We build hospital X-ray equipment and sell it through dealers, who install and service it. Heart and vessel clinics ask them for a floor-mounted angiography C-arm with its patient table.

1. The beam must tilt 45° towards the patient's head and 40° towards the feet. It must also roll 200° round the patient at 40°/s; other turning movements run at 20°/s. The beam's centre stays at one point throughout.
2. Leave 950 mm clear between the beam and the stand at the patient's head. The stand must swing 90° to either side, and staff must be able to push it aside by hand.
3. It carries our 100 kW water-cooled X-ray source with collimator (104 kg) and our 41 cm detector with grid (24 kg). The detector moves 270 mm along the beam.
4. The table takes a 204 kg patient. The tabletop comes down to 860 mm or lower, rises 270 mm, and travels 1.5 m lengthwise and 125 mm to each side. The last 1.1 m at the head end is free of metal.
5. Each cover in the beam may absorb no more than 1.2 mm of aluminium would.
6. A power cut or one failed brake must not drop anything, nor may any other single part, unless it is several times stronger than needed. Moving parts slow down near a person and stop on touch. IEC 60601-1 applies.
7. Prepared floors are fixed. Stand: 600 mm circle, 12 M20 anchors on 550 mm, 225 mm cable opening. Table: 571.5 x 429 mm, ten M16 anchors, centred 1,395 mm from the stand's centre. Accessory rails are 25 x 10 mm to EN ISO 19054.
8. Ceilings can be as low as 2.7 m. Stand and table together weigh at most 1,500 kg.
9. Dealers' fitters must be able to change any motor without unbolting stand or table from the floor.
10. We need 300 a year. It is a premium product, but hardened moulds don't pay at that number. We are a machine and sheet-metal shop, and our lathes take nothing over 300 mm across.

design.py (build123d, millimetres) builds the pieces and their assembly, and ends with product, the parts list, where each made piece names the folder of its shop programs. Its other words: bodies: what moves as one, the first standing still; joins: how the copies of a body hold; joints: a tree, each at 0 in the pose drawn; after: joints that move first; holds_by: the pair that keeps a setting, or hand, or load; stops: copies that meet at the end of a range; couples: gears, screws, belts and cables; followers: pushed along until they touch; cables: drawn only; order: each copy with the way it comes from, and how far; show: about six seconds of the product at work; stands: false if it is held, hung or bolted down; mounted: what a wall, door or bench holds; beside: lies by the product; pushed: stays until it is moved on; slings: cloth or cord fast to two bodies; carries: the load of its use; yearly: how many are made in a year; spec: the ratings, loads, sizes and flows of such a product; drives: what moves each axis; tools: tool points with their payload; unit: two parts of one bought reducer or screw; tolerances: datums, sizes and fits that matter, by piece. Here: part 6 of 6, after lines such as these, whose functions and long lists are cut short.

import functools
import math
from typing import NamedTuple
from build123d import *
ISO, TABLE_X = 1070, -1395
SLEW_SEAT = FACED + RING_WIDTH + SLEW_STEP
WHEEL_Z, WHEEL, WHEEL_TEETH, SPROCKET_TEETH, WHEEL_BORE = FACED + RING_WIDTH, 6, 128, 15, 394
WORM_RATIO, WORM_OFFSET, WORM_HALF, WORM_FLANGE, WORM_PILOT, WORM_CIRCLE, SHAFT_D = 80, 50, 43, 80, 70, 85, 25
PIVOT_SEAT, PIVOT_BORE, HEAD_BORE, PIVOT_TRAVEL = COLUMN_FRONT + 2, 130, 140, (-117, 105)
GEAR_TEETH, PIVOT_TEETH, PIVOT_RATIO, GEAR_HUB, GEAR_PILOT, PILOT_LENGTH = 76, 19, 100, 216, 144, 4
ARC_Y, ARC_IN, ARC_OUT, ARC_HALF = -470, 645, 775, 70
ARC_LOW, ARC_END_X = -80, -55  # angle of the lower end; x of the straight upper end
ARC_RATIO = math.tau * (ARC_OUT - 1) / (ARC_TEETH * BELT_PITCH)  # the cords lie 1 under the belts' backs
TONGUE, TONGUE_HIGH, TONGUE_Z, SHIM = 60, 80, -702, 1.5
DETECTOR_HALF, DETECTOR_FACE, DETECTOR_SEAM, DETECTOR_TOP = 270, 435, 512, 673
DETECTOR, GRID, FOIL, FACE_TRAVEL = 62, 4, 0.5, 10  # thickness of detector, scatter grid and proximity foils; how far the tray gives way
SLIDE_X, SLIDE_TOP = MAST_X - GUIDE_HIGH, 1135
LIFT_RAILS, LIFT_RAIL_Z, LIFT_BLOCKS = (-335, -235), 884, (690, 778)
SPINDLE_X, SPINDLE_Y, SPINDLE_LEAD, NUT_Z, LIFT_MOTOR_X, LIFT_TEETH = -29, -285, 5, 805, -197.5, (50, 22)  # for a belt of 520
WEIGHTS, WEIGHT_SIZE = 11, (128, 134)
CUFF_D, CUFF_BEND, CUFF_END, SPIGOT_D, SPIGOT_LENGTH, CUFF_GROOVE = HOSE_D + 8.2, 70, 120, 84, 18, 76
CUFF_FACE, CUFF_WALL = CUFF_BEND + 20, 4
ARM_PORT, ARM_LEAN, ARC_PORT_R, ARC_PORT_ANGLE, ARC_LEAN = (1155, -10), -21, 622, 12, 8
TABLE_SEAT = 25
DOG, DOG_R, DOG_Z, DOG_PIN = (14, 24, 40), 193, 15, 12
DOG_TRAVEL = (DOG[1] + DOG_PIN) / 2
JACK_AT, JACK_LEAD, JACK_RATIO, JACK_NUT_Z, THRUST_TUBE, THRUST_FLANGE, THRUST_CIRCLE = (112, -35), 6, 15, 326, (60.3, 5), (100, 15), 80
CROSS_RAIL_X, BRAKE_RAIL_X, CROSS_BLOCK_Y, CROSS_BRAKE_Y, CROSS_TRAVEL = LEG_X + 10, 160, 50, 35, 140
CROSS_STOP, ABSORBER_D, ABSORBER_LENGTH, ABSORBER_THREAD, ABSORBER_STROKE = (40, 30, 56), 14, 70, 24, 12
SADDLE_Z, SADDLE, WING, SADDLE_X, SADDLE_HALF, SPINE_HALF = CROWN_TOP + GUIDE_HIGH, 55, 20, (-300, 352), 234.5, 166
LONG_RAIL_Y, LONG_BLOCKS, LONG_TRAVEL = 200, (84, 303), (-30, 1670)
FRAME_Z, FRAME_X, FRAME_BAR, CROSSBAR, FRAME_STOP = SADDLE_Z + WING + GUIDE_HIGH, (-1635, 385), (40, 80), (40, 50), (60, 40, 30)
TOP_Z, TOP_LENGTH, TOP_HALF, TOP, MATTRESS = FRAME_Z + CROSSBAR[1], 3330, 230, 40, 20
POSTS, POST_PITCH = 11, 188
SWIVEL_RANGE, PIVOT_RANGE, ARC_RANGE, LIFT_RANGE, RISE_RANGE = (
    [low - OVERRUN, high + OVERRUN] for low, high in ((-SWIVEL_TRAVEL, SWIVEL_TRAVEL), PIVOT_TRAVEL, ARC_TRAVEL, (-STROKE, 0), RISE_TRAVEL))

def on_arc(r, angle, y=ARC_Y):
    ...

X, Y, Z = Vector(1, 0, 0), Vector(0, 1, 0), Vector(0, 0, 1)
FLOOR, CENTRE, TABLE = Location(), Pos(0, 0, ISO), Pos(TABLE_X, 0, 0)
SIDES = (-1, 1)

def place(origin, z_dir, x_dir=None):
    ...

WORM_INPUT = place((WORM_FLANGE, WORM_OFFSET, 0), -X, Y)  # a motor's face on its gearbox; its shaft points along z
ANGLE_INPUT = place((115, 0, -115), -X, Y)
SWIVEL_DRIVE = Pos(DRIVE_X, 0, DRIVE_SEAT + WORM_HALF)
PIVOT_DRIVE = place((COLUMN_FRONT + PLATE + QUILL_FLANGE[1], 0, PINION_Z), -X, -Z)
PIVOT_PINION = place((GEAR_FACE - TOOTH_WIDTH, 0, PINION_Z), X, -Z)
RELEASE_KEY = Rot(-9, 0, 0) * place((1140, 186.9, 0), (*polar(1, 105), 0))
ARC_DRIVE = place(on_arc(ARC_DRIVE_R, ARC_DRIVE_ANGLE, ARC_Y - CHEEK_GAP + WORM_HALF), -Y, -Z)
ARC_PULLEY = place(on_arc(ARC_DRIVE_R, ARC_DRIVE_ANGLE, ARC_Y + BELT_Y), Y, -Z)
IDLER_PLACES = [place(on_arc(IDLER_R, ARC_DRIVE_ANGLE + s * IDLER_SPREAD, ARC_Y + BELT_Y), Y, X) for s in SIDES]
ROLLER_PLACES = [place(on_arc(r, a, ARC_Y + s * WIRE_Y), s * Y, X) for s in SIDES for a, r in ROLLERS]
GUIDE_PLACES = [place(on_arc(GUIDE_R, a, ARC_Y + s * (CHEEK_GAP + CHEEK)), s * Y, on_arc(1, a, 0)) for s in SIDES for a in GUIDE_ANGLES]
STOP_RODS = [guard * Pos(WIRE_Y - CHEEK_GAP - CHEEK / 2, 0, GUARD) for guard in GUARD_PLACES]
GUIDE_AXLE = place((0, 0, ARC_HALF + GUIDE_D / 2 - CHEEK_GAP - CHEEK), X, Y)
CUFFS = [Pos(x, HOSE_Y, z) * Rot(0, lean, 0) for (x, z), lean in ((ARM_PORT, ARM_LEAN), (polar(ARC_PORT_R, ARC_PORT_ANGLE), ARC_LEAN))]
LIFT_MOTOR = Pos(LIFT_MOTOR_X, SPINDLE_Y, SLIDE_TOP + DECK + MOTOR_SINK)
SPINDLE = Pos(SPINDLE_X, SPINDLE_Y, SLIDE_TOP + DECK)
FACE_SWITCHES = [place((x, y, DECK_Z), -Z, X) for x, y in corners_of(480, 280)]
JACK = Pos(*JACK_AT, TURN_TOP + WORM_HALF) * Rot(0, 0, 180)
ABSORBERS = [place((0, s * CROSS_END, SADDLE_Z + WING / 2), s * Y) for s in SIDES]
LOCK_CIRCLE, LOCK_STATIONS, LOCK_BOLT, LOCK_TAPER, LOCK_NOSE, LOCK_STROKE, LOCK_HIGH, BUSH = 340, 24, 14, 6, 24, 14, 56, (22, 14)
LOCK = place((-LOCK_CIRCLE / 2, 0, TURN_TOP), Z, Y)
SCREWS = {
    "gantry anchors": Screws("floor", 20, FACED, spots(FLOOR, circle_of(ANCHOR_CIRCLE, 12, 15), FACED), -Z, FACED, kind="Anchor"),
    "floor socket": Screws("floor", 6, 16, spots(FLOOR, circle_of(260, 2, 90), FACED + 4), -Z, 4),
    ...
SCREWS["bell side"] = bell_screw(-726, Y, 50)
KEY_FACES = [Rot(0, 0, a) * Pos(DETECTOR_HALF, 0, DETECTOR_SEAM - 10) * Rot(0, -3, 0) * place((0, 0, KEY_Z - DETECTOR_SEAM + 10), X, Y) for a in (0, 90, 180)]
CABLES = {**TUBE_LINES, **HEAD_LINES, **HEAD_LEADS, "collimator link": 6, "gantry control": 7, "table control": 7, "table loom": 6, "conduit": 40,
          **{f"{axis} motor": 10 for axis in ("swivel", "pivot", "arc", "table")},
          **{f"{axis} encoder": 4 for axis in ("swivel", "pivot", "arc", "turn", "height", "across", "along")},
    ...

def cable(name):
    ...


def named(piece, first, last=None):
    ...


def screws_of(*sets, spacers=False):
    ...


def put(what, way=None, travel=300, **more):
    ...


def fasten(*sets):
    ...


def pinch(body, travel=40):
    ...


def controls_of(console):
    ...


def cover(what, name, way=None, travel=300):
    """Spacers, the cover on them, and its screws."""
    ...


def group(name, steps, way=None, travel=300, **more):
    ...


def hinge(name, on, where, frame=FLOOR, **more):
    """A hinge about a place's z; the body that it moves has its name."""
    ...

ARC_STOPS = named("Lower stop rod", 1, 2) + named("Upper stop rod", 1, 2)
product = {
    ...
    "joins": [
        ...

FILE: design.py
        ["Slot blind-1", "Blind cassette-1", "glue"], ["Slot blind-1", "Blind bar-1", "glue"],
        ["Detector bumper-1", "Contact strip-1", "glue"], ["Lift key-2", "Key pad-1", "glue"],
        *[[part, "Detector cover-1", "glue"] for part in ("Key pad-1", "Lift key-1", "Lift key-3")],
        ["Mattress-1", "Table top-1", "rests"], ["Mattress-2", "Mattress-1", "glue"],
        # Buttons, joysticks and sockets hold by their own clips, which aren't drawn
        *[[part, f"Console cover-{k}", "clamp"] for k in (1, 2, 3) for part in controls_of(k)], ["Push key-3", "Hub cover-1", "clamp"],
        *[[f"Console socket-{k}", f"Console base-{k}", "clamp"] for k in (1, 2, 3)],
    ],
    "joints": [
        {"name": "swivel", "type": "hinge", "on": "floor", "moves": "L-arm", "at": [0, 0, SLEW_SEAT - 18], "axis": [0, 0, 1], "range": SWIVEL_RANGE},
        {"name": "pivot", "type": "hinge", "on": "L-arm", "moves": "offset arm", "at": [PIVOT_SEAT - 18, 0, ISO], "axis": [1, 0, 0], "range": PIVOT_RANGE},
        {"name": "arc", "type": "hinge", "on": "offset arm", "moves": "arc", "at": [0, ARC_Y, ISO], "axis": [0, 1, 0], "range": ARC_RANGE,
         "after": {"table height": 150}},  # the steep views need the patient at the isocentre
        {"name": "lift", "type": "slide", "on": "arc", "moves": "detector", "at": [SLIDE_X, SPINDLE_Y, ISO + LIFT_BLOCKS[1]], "axis": [0, 0, 1], "range": LIFT_RANGE},
        {"name": "tray", "type": "slide", "on": "detector", "moves": "tray", "at": list((CENTRE * FACE_SWITCHES[0] * Pos(0, 0, 45)).position), "axis": [0, 0, 1],
         "range": [0, FACE_TRAVEL], "holds_by": "load"},  # what it touches pushes it in; its weight and the switches' springs bring it back
        {"name": "table swivel", "type": "hinge", "on": "floor", "moves": "pedestal", "at": [TABLE_X, 0, TABLE_SEAT + 18], "axis": [0, 0, 1], "range": [-180, 180],
         "holds_by": ["Lock plunger-1", "Index bush-1"], "after": {"table lock": LOCK_STROKE}},
        {"name": "table lock", "type": "slide", "on": "pedestal", "moves": "lock plunger", "at": list((TABLE * LOCK).position), "axis": [0, 0, 1], "range": [0, LOCK_STROKE]},
        {"name": "stop dog", "type": "slide", "on": "floor", "moves": "stop dog", "at": [TABLE_X - DOG_R, 0, TABLE_SEAT], "axis": [0, 1, 0], "range": [-DOG_TRAVEL, DOG_TRAVEL]},
        {"name": "table height", "type": "slide", "on": "pedestal", "moves": "riser", "at": [TABLE_X, 0, JACK_NUT_Z], "axis": [0, 0, 1], "range": RISE_RANGE},
        {"name": "table across", "type": "slide", "on": "riser", "moves": "saddle", "at": [TABLE_X, 0, SADDLE_Z], "axis": [0, 1, 0], "range": [-CROSS_TRAVEL, CROSS_TRAVEL],
         "holds_by": ["Rail brake-1", "Cross rail-3"]},
        {"name": "table along", "type": "slide", "on": "saddle", "moves": "top", "at": [TABLE_X, 0, FRAME_Z], "axis": [1, 0, 0], "range": LONG_TRAVEL,
         "holds_by": ["Rail brake-2", "Long rail-2"], "after": {"swivel": -90}},
        *[{**hinge(f"absorber {k}", "saddle", where, TABLE), "type": "slide", "range": [0, ABSORBER_STROKE]} for k, where in enumerate(ABSORBERS, 1)],
        hinge("swivel sprocket", "L-arm", SWIVEL_DRIVE), hinge("swivel rotor", "L-arm", SWIVEL_DRIVE * WORM_INPUT),
        hinge("pivot pinion", "L-arm", PIVOT_PINION), hinge("pivot rotor", "L-arm", PIVOT_DRIVE * ANGLE_INPUT),
        hinge("arc pulley", "offset arm", ARC_PULLEY, CENTRE), hinge("arc rotor", "offset arm", ARC_DRIVE * WORM_INPUT, CENTRE),
        hinge("spindle", "detector", SPINDLE, CENTRE), hinge("lift rotor", "detector", LIFT_MOTOR, CENTRE),
        hinge("jack screw", "pedestal", JACK, TABLE), hinge("jack rotor", "pedestal", JACK * WORM_INPUT, TABLE),
        *[hinge(name, on, cuff * place((0, CUFF_FACE - SPIGOT_LENGTH / 2, 0), Y), CENTRE, slack=True) for name, on, cuff in zip(("arm cuff", "arc cuff"), ("offset arm", "arc"), CUFFS)],
        *[hinge(f"roller {k}", "offset arm", where, CENTRE) for k, where in enumerate(ROLLER_PLACES, 1)],
        *[hinge(f"idler {k}", "offset arm", where, CENTRE) for k, where in enumerate(IDLER_PLACES, 1)],
        *[hinge(f"guide {k}", "offset arm", where * GUIDE_AXLE, CENTRE) for k, where in enumerate(GUIDE_PLACES, 1)],
    ],
    "stops": [
        *[{"joint": "swivel", "at": end, "between": ["L-arm base-1", "Stop pin-1"]} for end in SWIVEL_RANGE],
        *[{"joint": "pivot", "at": end, "between": ["Stop sector-1", "Pivot stop-1"]} for end in PIVOT_RANGE],
        {"joint": "arc", "at": ARC_RANGE[0], "between": ["Buffer-1", "Lower stop rod-1"]}, {"joint": "arc", "at": ARC_RANGE[1], "between": ["Buffer-3", "Upper stop rod-1"]},
        *[{"joint": "tray", "at": end, "between": ["Face plunger-1", "Face switch-1"]} for end in (0, FACE_TRAVEL)],
        {"joint": "lift", "at": LIFT_RANGE[0], "between": ["Top bracket-1", "Stop pad-1"]}, {"joint": "lift", "at": LIFT_RANGE[1], "between": ["Stop pin-2", "Mast-1"]},
        *[{"joint": "stop dog", "at": s * DOG_TRAVEL, "between": ["Stop dog-1", "Table foot-1"]} for s in SIDES],  # and with it the table's swivel
        *[{"joint": "table height", "at": end, "between": ["Leg-1", "Stop pin-4"]} for end in RISE_RANGE],
        *[{"joint": "table across", "at": s * CROSS_TRAVEL, "between": ["Saddle-1", "Cross stop-1"]} for s in SIDES],
        *[{"joint": f"absorber {k}", "at": end, "between": [f"Absorber rod-{k}", f"Shock absorber-{k}"]} for k in (1, 2) for end in (0, ABSORBER_STROKE)],
        {"joint": "table along", "at": LONG_TRAVEL[0], "between": ["Frame stop-1", "Stop pin-5"]},
        {"joint": "table along", "at": LONG_TRAVEL[1], "between": ["Crossbar-1", "Stop pin-5"]},
    ],
    "followers": [{"joint": "stop dog", "between": ["Stop dog-1", "Dog pin-1"], "pushed": True},
                  *[{"joint": f"absorber {k}", "between": [f"Absorber rod-{k}", "Cross stop-1"], "toward": -1} for k in (1, 2)]],
    "couples": [
        {"follows": "swivel sprocket", "drive": "swivel", "ratio": -WHEEL_TEETH / SPROCKET_TEETH, "between": ["Swivel sprocket-1", "Swivel wheel-1"],
         "belt": "Swivel chain-1"},  # the wheel stands still
        {"follows": "swivel rotor", "drive": "swivel sprocket", "ratio": WORM_RATIO, "between": ["Swivel worm-1", "Swivel output-1"], "unit": True},
        {"follows": "pivot pinion", "drive": "pivot", "ratio": -GEAR_TEETH / PIVOT_TEETH, "between": ["Pivot pinion-1", "Pivot gear-1"]},
        {"follows": "pivot rotor", "drive": "pivot pinion", "ratio": PIVOT_RATIO, "between": ["Pivot input-1", "Pivot output-1"], "unit": True},
        {"follows": "arc pulley", "drive": "arc", "ratio": ARC_RATIO, "between": ["Arc pulley-1", "Arc belt-1"], "belt": "Belt loop-1"},
        {"follows": "arc rotor", "drive": "arc pulley", "ratio": WORM_RATIO, "between": ["Worm-1", "Worm wheel-1"], "unit": True},
        {"follows": "spindle", "drive": "lift", "ratio": 360 / SPINDLE_LEAD, "between": ["Ball screw-1", "Ball nut-1"], "unit": True},
        {"follows": "lift rotor", "drive": "spindle", "ratio": LIFT_TEETH[0] / LIFT_TEETH[1], "between": ["Lift pulley-1", "Spindle pulley-1"], "belt": "Lift belt-1"},
        {"follows": "jack screw", "drive": "table height", "ratio": -360 / JACK_LEAD, "between": ["Jack screw-1", "Jack nut-1"], "unit": True},
        {"follows": "jack rotor", "drive": "jack screw", "ratio": JACK_RATIO, "between": ["Jack worm-1", "Jack screw-1"], "unit": True},
    ],
    "slings": [["Hose-1", "arm cuff", "arc cuff"],  # the fabric hose folds between its two swivelling elbows
               ["Slot blind-1", "detector", "arc"]],  # the fabric band winds onto its roller as the detector goes down
    # Supply rails, fused in the cabinets of the equipment room, through the two floor sockets:
    #   230 V three-phase from five servo drives, 3 to 15 A peak each; hybrid cables of 1.5 mm2 carry power, earth and the motors' encoders
    #   inverter output for the X-ray tank, 100 kW in pulses, with anode drive and earth: drawn as the one cable "X-ray supply"
    #   24 V, 6 A for each brake board, backed by the cabinet's battery ("gantry control", "table control"); 24 V, 3 A for the collimator; 24 V, 4 A for the detector
    # Earth: "gantry earth" and "table earth" end on their studs; arm, arc and lift are bonded by their motor and supply cables, the top by "table bus".
    # Swivel, pivot, arc, lift and table motors: their drives, by "... motor". Their brakes, the spindle's and the pivot's second one
    # ("safety brake"): the boards' outputs 1 to 6, by "... brake". Lift and pivot each hold on either of their two brakes, which are tried in turn at every start.
    # Each of the eight axes has an absolute encoder on its load, to the position controller by "... encoder" (across and along through the junction box
    # and "table bus"). The controller keeps gantry and table apart by them, and closes an axis's brakes when load and motor disagree.
    # Joysticks, keys and stop buttons: "lead ...", "console ..." and the conduit to the junction box; from there the joysticks by "table bus",
    # the stop loop by "table loom", grips and keys by "table keys". The foot switch: "foot switch". Lift keys and the tray's foil report through the detector.
    # Stop: both channels hold a relay on the table's board, and the cabinet repeats them to the gantry's by "gantry stop". Either one drops the drives' RUN at once,
    # and they ramp down, the swivel last after 0.21 s. Outputs 1 to 7 drop after 0.35 s, so the brakes close on standing axes, and ENABLE after 0.7 s.
    # A drive that trips or loses its supply drops its own brakes' commands at once; the Zener clamps close them in some 30 ms, and the swivel's clutch slips.
    # Collision: foils in tray, tube cap ("cap foil") and end mat sense a body 60 mm off and slow the turning axes to 8 degrees a second and the lift to 30 mm,
    # those of cap and mat by "... guard" and the board's NEAR. From a spin the pivot needs 39 of those 60 mm at the end bumper, 20 ms of delay included.
    # The tray's four switches ("face switch ..."), contact strip, mat and ring ("... guard") lie in one closed loop on the gantry's board; when it opens,
    # CLEAR drops, and all five drives stop and will only back away. The slowed pivot runs on 1.7 mm at the cap, which gives 5, 2.1 at the tray, which gives 10,
    # and 3.4 at the end bumper, which gives 17.
    # Release: springs close the swivel's clutch, so that a blown fuse or a broken lead leaves the L-arm on its brake. Output 7 opens it ("swivel clutch") while the key
    # on the hub is held ("release key"); the key is fed by the controller's STILL, which is live only with the swivel's motor at rest, and the stop button closes it again.
    # Outputs 8 to 10 lie ahead of the stop relays and follow their keys alone: the panning grips lift the two rail brakes, the consoles' push keys the table lock.
    # Their plugs are JST VH, those of outputs 1 to 7 JST XH, so that no drive's brake can be plugged in ahead of the stop relays.
    # Water: the sensor in the floor socket's well ("leak sensor") stops the chillers' pumps.
    # The two boards are alike: spare outputs stay empty, and a link plug closes the guard loop of the table's
    "cables": [cable(name) for name in CABLES],
    "drives": [
        {"joint": "swivel", "by": ["Servo-1", "Servo rotor-1"], "rated": 540, "peak": 800, "speed": 20, "brake": True},  # gearbox 65 N m x 8.5; 683:1 in all
        {"joint": "pivot", "by": ["Pivot servo-1", "Pivot rotor-1"], "rated": 1150, "peak": 2000, "speed": 40, "brake": True},  # 3.2 N m x 400 x 0.92 x 0.98
        {"joint": "arc", "by": ["Servo-2", "Servo rotor-2"], "rated": 660, "peak": 1000, "speed": 20, "brake": True},  # gearbox 65 N m x 10.9 x 0.95; 868:1 in all
        {"joint": "lift", "by": ["Lift servo-1", "Lift rotor-1"], "rated": 1500, "peak": 3000, "speed": 89, "brake": True},  # 0.64 N m x 50 / 22 on a lead of 5, x 0.87
        {"joint": "table height", "by": ["Servo-3", "Servo rotor-3"], "rated": 8000, "peak": 10000, "speed": 20, "brake": True},  # 2.4 N m x 15 on a lead of 6, x 0.25
    ],
    "tools": [{"on": "Detector-1", "at": [0, 0, ISO + DETECTOR_FACE], "payload_kg": 2},
              {"on": "Table top-1", "at": [-550, 0, TOP_Z + TOP], "payload_kg": 204}],
    "carries": [{"on": ["Table top-1"], "newtons": 2000}],
    "stands": False,
    "beside": ["Foot switch-1"],
    "mounted": ["Baseplate-1", "Table foot-1", *screws_of("gantry anchors", "table anchors")],
    "order": [
        put("Baseplate-1"), put("Stop pin-1", Z), *fasten("gantry anchors"), put("Floor socket-1", Z), *fasten("floor socket"), put("Leak sensor-1", Z),
        put(["Slewing ring outer-1", "Slewing ring inner-1"], Z), put("Swivel tape-1", Z), put("Swivel wheel-1", Z), *fasten("slewing ring"), *cover("Side head-1", "swivel head"),
        *group("L-arm base", [
            put("L-arm base-1"), put(named("Dowel", 1, 2), Z),
            *group("sole", [put("Sole plate-1"), put(named("Drive block", 1, 2), Z)], -Z), *fasten("sole")], Z),
        *fasten("base"),
        *group("swivel drive", [
            put(["Swivel gearbox-1", "Swivel output-1", "Swivel worm-1"]), put(["Servo-1", "Servo rotor-1"], X), *fasten("swivel motor"), pinch("swivel rotor"),
            put("Drive plate-1", -Z), *fasten("swivel gearbox"), put("Swivel sprocket-1", -Z), pinch("swivel sprocket")], Z),
        put("Swivel chain-1", in_place="threaded"), *fasten("drive plate"),
        *group("column", [put("Column-1"), put("Column foot-1", -Z), put("Head plate-1", -X), put(named("Column tie", 1, 2), X)], Z),
        *fasten("column"), put(["Cable cleat-1", "Earth stud-1"], -X, 20), *cover("Brake board-1", "gantry board", travel=60),
        put(["Roller ring outer-1", "Roller ring inner-1"], -X), *fasten("pivot ring"),
        *group("pivot drive", [
            put(["Pivot gearbox-1", "Pivot output-1", "Pivot input-1"]), put(["Pivot servo-1", "Pivot rotor-1"], -Z), *fasten("pivot motor"), pinch("pivot rotor"),
            *cover(["Pivot brake-1", "Pivot brake disc-1"], "pivot brake"), *group("quill", [put("Pinion quill-1"), put("Needle bearing-1", -X)], -X)], X, 400),
        *fasten("pivot gearbox"), put("Pivot pinion-1", -X), *cover("End washer-1", "end washer"), *cover(named("Handle post", 1, 2), "handle", X),
        *group("pivot gear", [put("Pivot gear-1"), *cover("Stop sector-1", "stop sector"), put("Pivot duct-1", X), put("Pivot tape-1", X)], -X),
        *cover("Pivot stop-1", "pivot stop", -X), *cover("Side head-2", "pivot head"),
        *[put(screws_of(f"band {a}", spacers=True), -SCREWS[f"band {a}"].way, 15) for a in (-30, 90, 210)],
        put("Pivot band-1", -X), *fasten("band -30", "band 90", "band 210"), *cover("Pinion pod-1", "pod"),
        *group("offset arm", [
            put("Offset arm-1"),
            *[step for s, cheek, k in ((-1, "Outer cheek-1", 0), (1, "Inner cheek-1", 1)) for step in (*group(f"cheek {k + 1}", [
                put(cheek), *[put([f"Roller stud-{n}", f"Track roller-{n}"], -s * Y) for n in range(8 * k + 1, 8 * k + 9)],
                put(named("Roller nut", 8 * k + 1, 8 * k + 8), s * Y),
                *[put([f"Guide bracket-{n}", f"Guide roller-{n}"], s * Y) for n in (2 * k + 1, 2 * k + 2)], *fasten(f"guides {s}"),
                *[put([f"Idler stud-{n}", f"Idler-{n}"], -Y) for n in (1, 2) if s > 0],
                *[put("Reader pad-1", Y), *cover("Side head-5", "arc head")] * (s < 0)], -X), *fasten(f"cheek {s}"))],
            *[step for k, (stop, where) in enumerate(zip(ARC_STOPS, STOP_RODS), 1) for step in group(f"guard {k}", [
                put(f"Track guard-{k}"), put(stop, Plane(where).z_dir), *fasten(f"stop rod {k}")], Plane(where).z_dir, 40)],
            *fasten("guards -1", "guards 1"), put("Cable cleat-2", X),
            *cover("Strut panel-1", "strut panel"), put("Hose collar-1", -Y), *fasten("collar")], -X),
        *fasten("offset arm"), *cover("Nose cover-1", "nose cover"),  # the floor's lines are plugged in first; for service it lifts off with the arc pivoted aside
        *group("arc", [
            put("Arc-1"), put([*named("Inner track", 1, 2), *named("Outer track", 1, 2)], -X, turn={"at": [0, ARC_Y, ISO], "axis": [0, 1, 0], "angle": 175}),
            put("Arc tape-1", on_arc(1, (ARC_LOW + 90) / 2, 0))], Z, turn={"at": [0, ARC_Y, ISO], "axis": [0, 1, 0], "angle": -118}),
        *[put([f"Buffer-{k}", f"Buffer-{k + 2}"], s * Y) for k, s in enumerate(SIDES, 1)],
        *group("arc drive", [
            put(["Worm gearbox-1", "Worm wheel-1", "Worm-1"]), put(["Servo-2", "Servo rotor-2"], -Z), *fasten("arc motor"), pinch("arc rotor"),
            put("Arc pulley-1", Y), pinch("arc pulley", 80)], path=[[0, 3.5, 0], [90, 0, 0], [0, 0, 600]]),
        *fasten("arc gearbox"), put([*named("Arc belt", 1, 2), "Belt loop-1"], in_place="threaded"), *cover("Belt clamp-1", "belt clamp 1", travel=40), *cover("Belt clamp-2", "belt clamp 2"),
        put(named("Shim", 1, 2), on_arc(1, ARC_LOW - 90, 0), 100),
        *group("X-ray head", [
            put("Tube arm-1"), put("Cradle-1", Y), *fasten("cradle"), put(["X-ray tube-1", "High-voltage tank-1", "Heat exchanger-1"], Y), *fasten("tube"),
            put("Collimator-1", Z), *fasten("collimator"), *[put(screws_of(name, spacers=True), -SCREWS[name].way, 15) for name in ("bell end", "bell side")],
            *cover("Tube pan-1", "pan"), *cover("Tube bell-1", "bell", travel=450), *fasten("bell end", "bell side"), put("Contact ring-1", Z), put("Cap rim-1", Z),
            *group("cap", [put("Tube cap-1"), put("Cap foil-1", -Z)], Z)],
            path=[list(on_arc(TONGUE + 3, ARC_LOW - 90, 0)), [-600, 0, 0]]),
        *fasten("tongue -1"), put("Dowel-3", -Y, 80), put([*screws_of("tongue 1"), "Dowel-4"], path=[[0, 80, 0], [0, 0, 500]]),
        put("Mast-1", -X), *fasten("mast"), put(named("Rail block", 1, 4), -X), *fasten("lift blocks"), put("Nut housing-1", X), *fasten("nut housing"),
        put(named("Stop pad", 1, 2), Z), *cover("End head-1", "lift head"),
        *[put(weight, -X) for weight in named("Trim weight", 1, WEIGHTS)], *fasten("weights"), *cover("End floor-1", "end floor", travel=100), *cover("End cover-1", "end cover"),
        put("Contact mat-1", -Z, 100), put("End bumper-1", -Z, 100),
        *group("detector", [
            put("Lift slide-1"), put("Detector deck-1", -Z), *fasten("deck"), put(["Detector-1", "Scatter grid-1"], -Z), *fasten("detector"),
            *[put([f"Face switch-{k}", f"Face plunger-{k}"], -Z, 100) for k in range(1, 5)],
            *group("tray", [put("Detector tray-1"), put("Sensor foil-1", Z)], -Z), *fasten("tray"),
            put("Contact strip-1", -Z), put("Detector bumper-1", -Z), put(screws_of("detector cover", spacers=True), Z, 200),
            put("Detector cover-1", path=[[0, 0, 26], [0, -94, 0], [0, 0, 700]]), *fasten("detector cover"),
            put("Key pad-1", Y), *[put(f"Lift key-{k}", Plane(face).z_dir) for k, face in enumerate(KEY_FACES, 1)],
            put("Stop pin-2", path=[[20, 0, 0], [0, 0, 600]]), put([*named("Short rail", 1, 2), "Short tape-1"], X, 20), *fasten("lift rails")], -Z, 520),
        *group("lift drive", [put("Top bracket-1"), *cover("Motor mount-1", "motor mount"),
                              *group("lift motor", [put(["Lift servo-1", "Lift rotor-1"]), put("Lift pulley-1", Z), pinch("lift rotor")], -Z), *fasten("lift motor")], Z),
        *fasten("top bracket"),
        put(["Ball screw-1", "Ball nut-1", "Spindle bearing-1"], Z, 500), *fasten("ball nut"), *cover(["Spindle brake-1", "Brake disc-1"], "spindle bearing"),
        put("Spindle pulley-1", Z), pinch("spindle"), put("Lift belt-1", in_place="wound"),
        put(screws_of("back panel", spacers=True), -Y, 15),
        *group("hood", [put("Back panel-1"), put(["Blind cassette-1", "Slot blind-1", "Blind bar-1"], Y), put("Hood-1", Y)], Z, 700),
        *fasten("back panel", "blind bar"),
        *cover("Inner carriage cover-1", "carriage cover 1"), *cover("Hub cover-1", "hub cover", Y, 700), *cover("Outer carriage cover-1", "carriage cover -1"),
        put("Push key-3", Plane(RELEASE_KEY).z_dir),
        put("Hose box-1", -on_arc(1, ARC_PORT_ANGLE, 0), 100), *fasten("hose box"),
        *[step for k in (1, 2) for step in group(f"elbow {k}", [put(f"Hose elbow-{k}"), put(f"Cuff ring-{k}", Y)], -Y)],
        *fasten("cuff 0", "cuff 1"), put("Hose-1", in_place="threaded"),
        # These covers go on last, once the lines are drawn through
        put("Beam lid-1", Z, 100), *cover("Column cover-1", "column cover"), put("Handle-1", X), *fasten("handle -1", "handle 1"),
        put("Table foot-1", Z), put([*named("Index bush", 1, LOCK_STATIONS), "Stop dog-1"], Z), *fasten("table anchors"), put("Table socket-1", Z), *fasten("table socket"),
        put(["Roller ring outer-2", "Roller ring inner-2"], Z), put("Table tape-1", Z), *fasten("table ring"),
        *group("pedestal", [put("Turntable-1"), put(named("Upright", 1, 2), Z), put("Pedestal web-1", -Y), put("Pedestal web-2", Y), put(["Dog pin-1", "Grommet-1", "Earth stud-2"], Z, 600),
                            put(["Table lock-1", "Lock plunger-1"], Z, 600), *fasten("table lock"), *cover("Side head-3", "turn head"), *cover("End head-2", "height head"),
                            *cover(named("Rise rail", 1, 2), "rise rails -1"), *cover(named("Rise rail", 3, 4), "rise rails 1")], Z),
        *fasten("turntable"),
        *group("jack", [put(["Jack-1", "Jack screw-1", "Jack worm-1", "Jack nut-1", "Safety nut-1"]),
                        put(["Servo-3", "Servo rotor-3"], -X), *fasten("jack motor"), pinch("jack rotor")], Z, 600),
        *fasten("jack"), put("Cable cleat-3", -Y, 20), *cover("Brake board-2", "table board"),
        *group("thrust tube", [put("Thrust tube-1"), put("Thrust flange-1", -Z), put("Thrust flange-2", Z)], Z),
        *[put(screws_of("jack nut")[1 - s:3 - s], path=[[0, 0, 30], [0, s * 25, 0], [0, 0, 400]]) for s in SIDES],
        put(named("Roller block", 1, 8), Z, 500), *cover("Leg-1", "rise blocks 1", travel=100), *group("leg", [put("Leg-2"), put("Short tape-2", X)], -X), *fasten("rise blocks -1"),
        put("Stop pin-3", -X, 100), put("Stop pin-4", X, 100),
        *group("crown", [put("Crown plate-1"), *cover("Cross stop-1", "cross stop", Z)], Z), *fasten("crown", "thrust tube"),
        put("Cable bush-1", Z), *cover("End head-3", "across head"),
        *cover("Pedestal cap-1", "pedestal cap"),
        # The near rail is the master. The far blocks come in on their rail, and are tightened with the crossbar run up to them
        *group("saddle", [put("Saddle-1"), *[put([f"Shock absorber-{k}", f"Absorber rod-{k}"], s * Y, 100) for k, s in enumerate(SIDES, 1)],
                          *cover(named("Roller block", 13, 14), "near blocks", Z), *cover("Side head-4", "along head"),
                          *group("frame", [put("Near beam-1"), put(["Crossbar-1", "Long tape-1"], Y), put("Far beam-1", Y), *fasten("crossbar -1", "crossbar 1"),
                                           put(named("Frame stop", 1, 2), Z), *fasten("frame stop -1", "frame stop 1"), put(named("Long rail", 1, 2), -Z),
                                           *fasten("long rail -1", "long rail 1"), put([*named("Roller block", 15, 16), "Rail brake-2"], X, 400)], -X, 1200),
                          *fasten("far blocks"),
                          *group("belly", [put("Belly-1"), *cover("Junction box-1", "junction box", Z)], -Z), *fasten("belly -1", "belly 1"),
                          *cover([*named("Cross rail", 1, 3), "Short tape-3"], "cross rails"), put([*named("Roller block", 9, 12), "Rail brake-1"], Y, 400)], Z),
        put(screws_of("cross blocks"), -Z, 80),  # through the riser's open sides, with the jack run up
        *[step for k, s in enumerate(SIDES, 1) for step in (put(f"Riser web-{k}", path=[[0, s * 5, 0], [0, 0, -25], [0, s * 400, 0]]), *fasten(f"riser web {s}"))],
        *cover("Skirt-1", "skirt 1"), *cover("Skirt-2", "skirt -1"),
        *[step for k, s in ((1, 1), (2, -1)) for step in (put(screws_of(f"sleeve {s}", spacers=True), s * Y, 15), put(f"Sleeve-{k}", path=[[0, 0, -65], [0, s * 400, 0]]),
                                                          *fasten(f"sleeve {s}"))],
        put(named("Stop pin", 5, 6), Z),
        *[step for k, s in enumerate(SIDES) for step in (put(named("Rail post", POSTS * k + 1, POSTS * k + POSTS), s * Y), put(f"Side rail-{k + 1}", s * Y), *fasten(f"side rail {s}"))],
        put("Table top-1", Z), *fasten("table top -1", "table top 1"), put("Mattress-1", Z), put("Mattress-2", Z),
        *[step for k in (1, 2, 3) for step in group(f"console {k}", [
            put(f"Console base-{k}"), put(f"Console socket-{k}", -Z),
            put(f"Console clamp-{k}", Z), *fasten(f"console clamp {k}"), *cover(f"Console cover-{k}", f"console {k}"),
            put(controls_of(k), Z)], -X, 1700)],
        *fasten("consoles"), put("Conduit elbow-1", -Z, 60), put("Foot switch-1", Z),
    ],
    "show": [
        {"move": {"table height": 120, "table along": 300}, "seconds": 1.5},
        {"move": {"lift": -180}, "seconds": 1},
        {"move": {"pivot": 45, "arc": 25, "arm cuff": -28, "arc cuff": -53}, "seconds": 2},
        {"move": {"pivot": -35, "arc": -25, "arm cuff": -4, "arc cuff": 61, "table across": 40}, "seconds": 2.5},
        {"move": {"pivot": -100, "arc": 0, "arm cuff": 0, "arc cuff": 0, "lift": 0, "table across": 0}, "seconds": 2},
        {"move": {"pivot": 100}, "seconds": 4, "steady": True},
        {"move": {"pivot": 0}, "seconds": 2},
        {"move": {"swivel": -90}, "seconds": 2.5},
        {"move": {"table along": 1100, "lift": -180}, "seconds": 2},
        {"move": {"table along": 0, "lift": 0}, "seconds": 1.5},
        {"move": {"table lock": LOCK_STROKE}, "seconds": 0.3},
        {"move": {"table swivel": 30}, "seconds": 1.2},
        {"move": {"table swivel": 0}, "seconds": 1.2},
        {"move": {"table lock": 0}, "seconds": 0.3},
        {"move": {"swivel": 0, "table height": 0}, "seconds": 2.5},
    ],
    "tolerances": {"together": [["Arc", "Tube arm"]]},  # their dowel holes are reamed through both, once the head is aimed
    "spec": {"grams": 1340000},
}
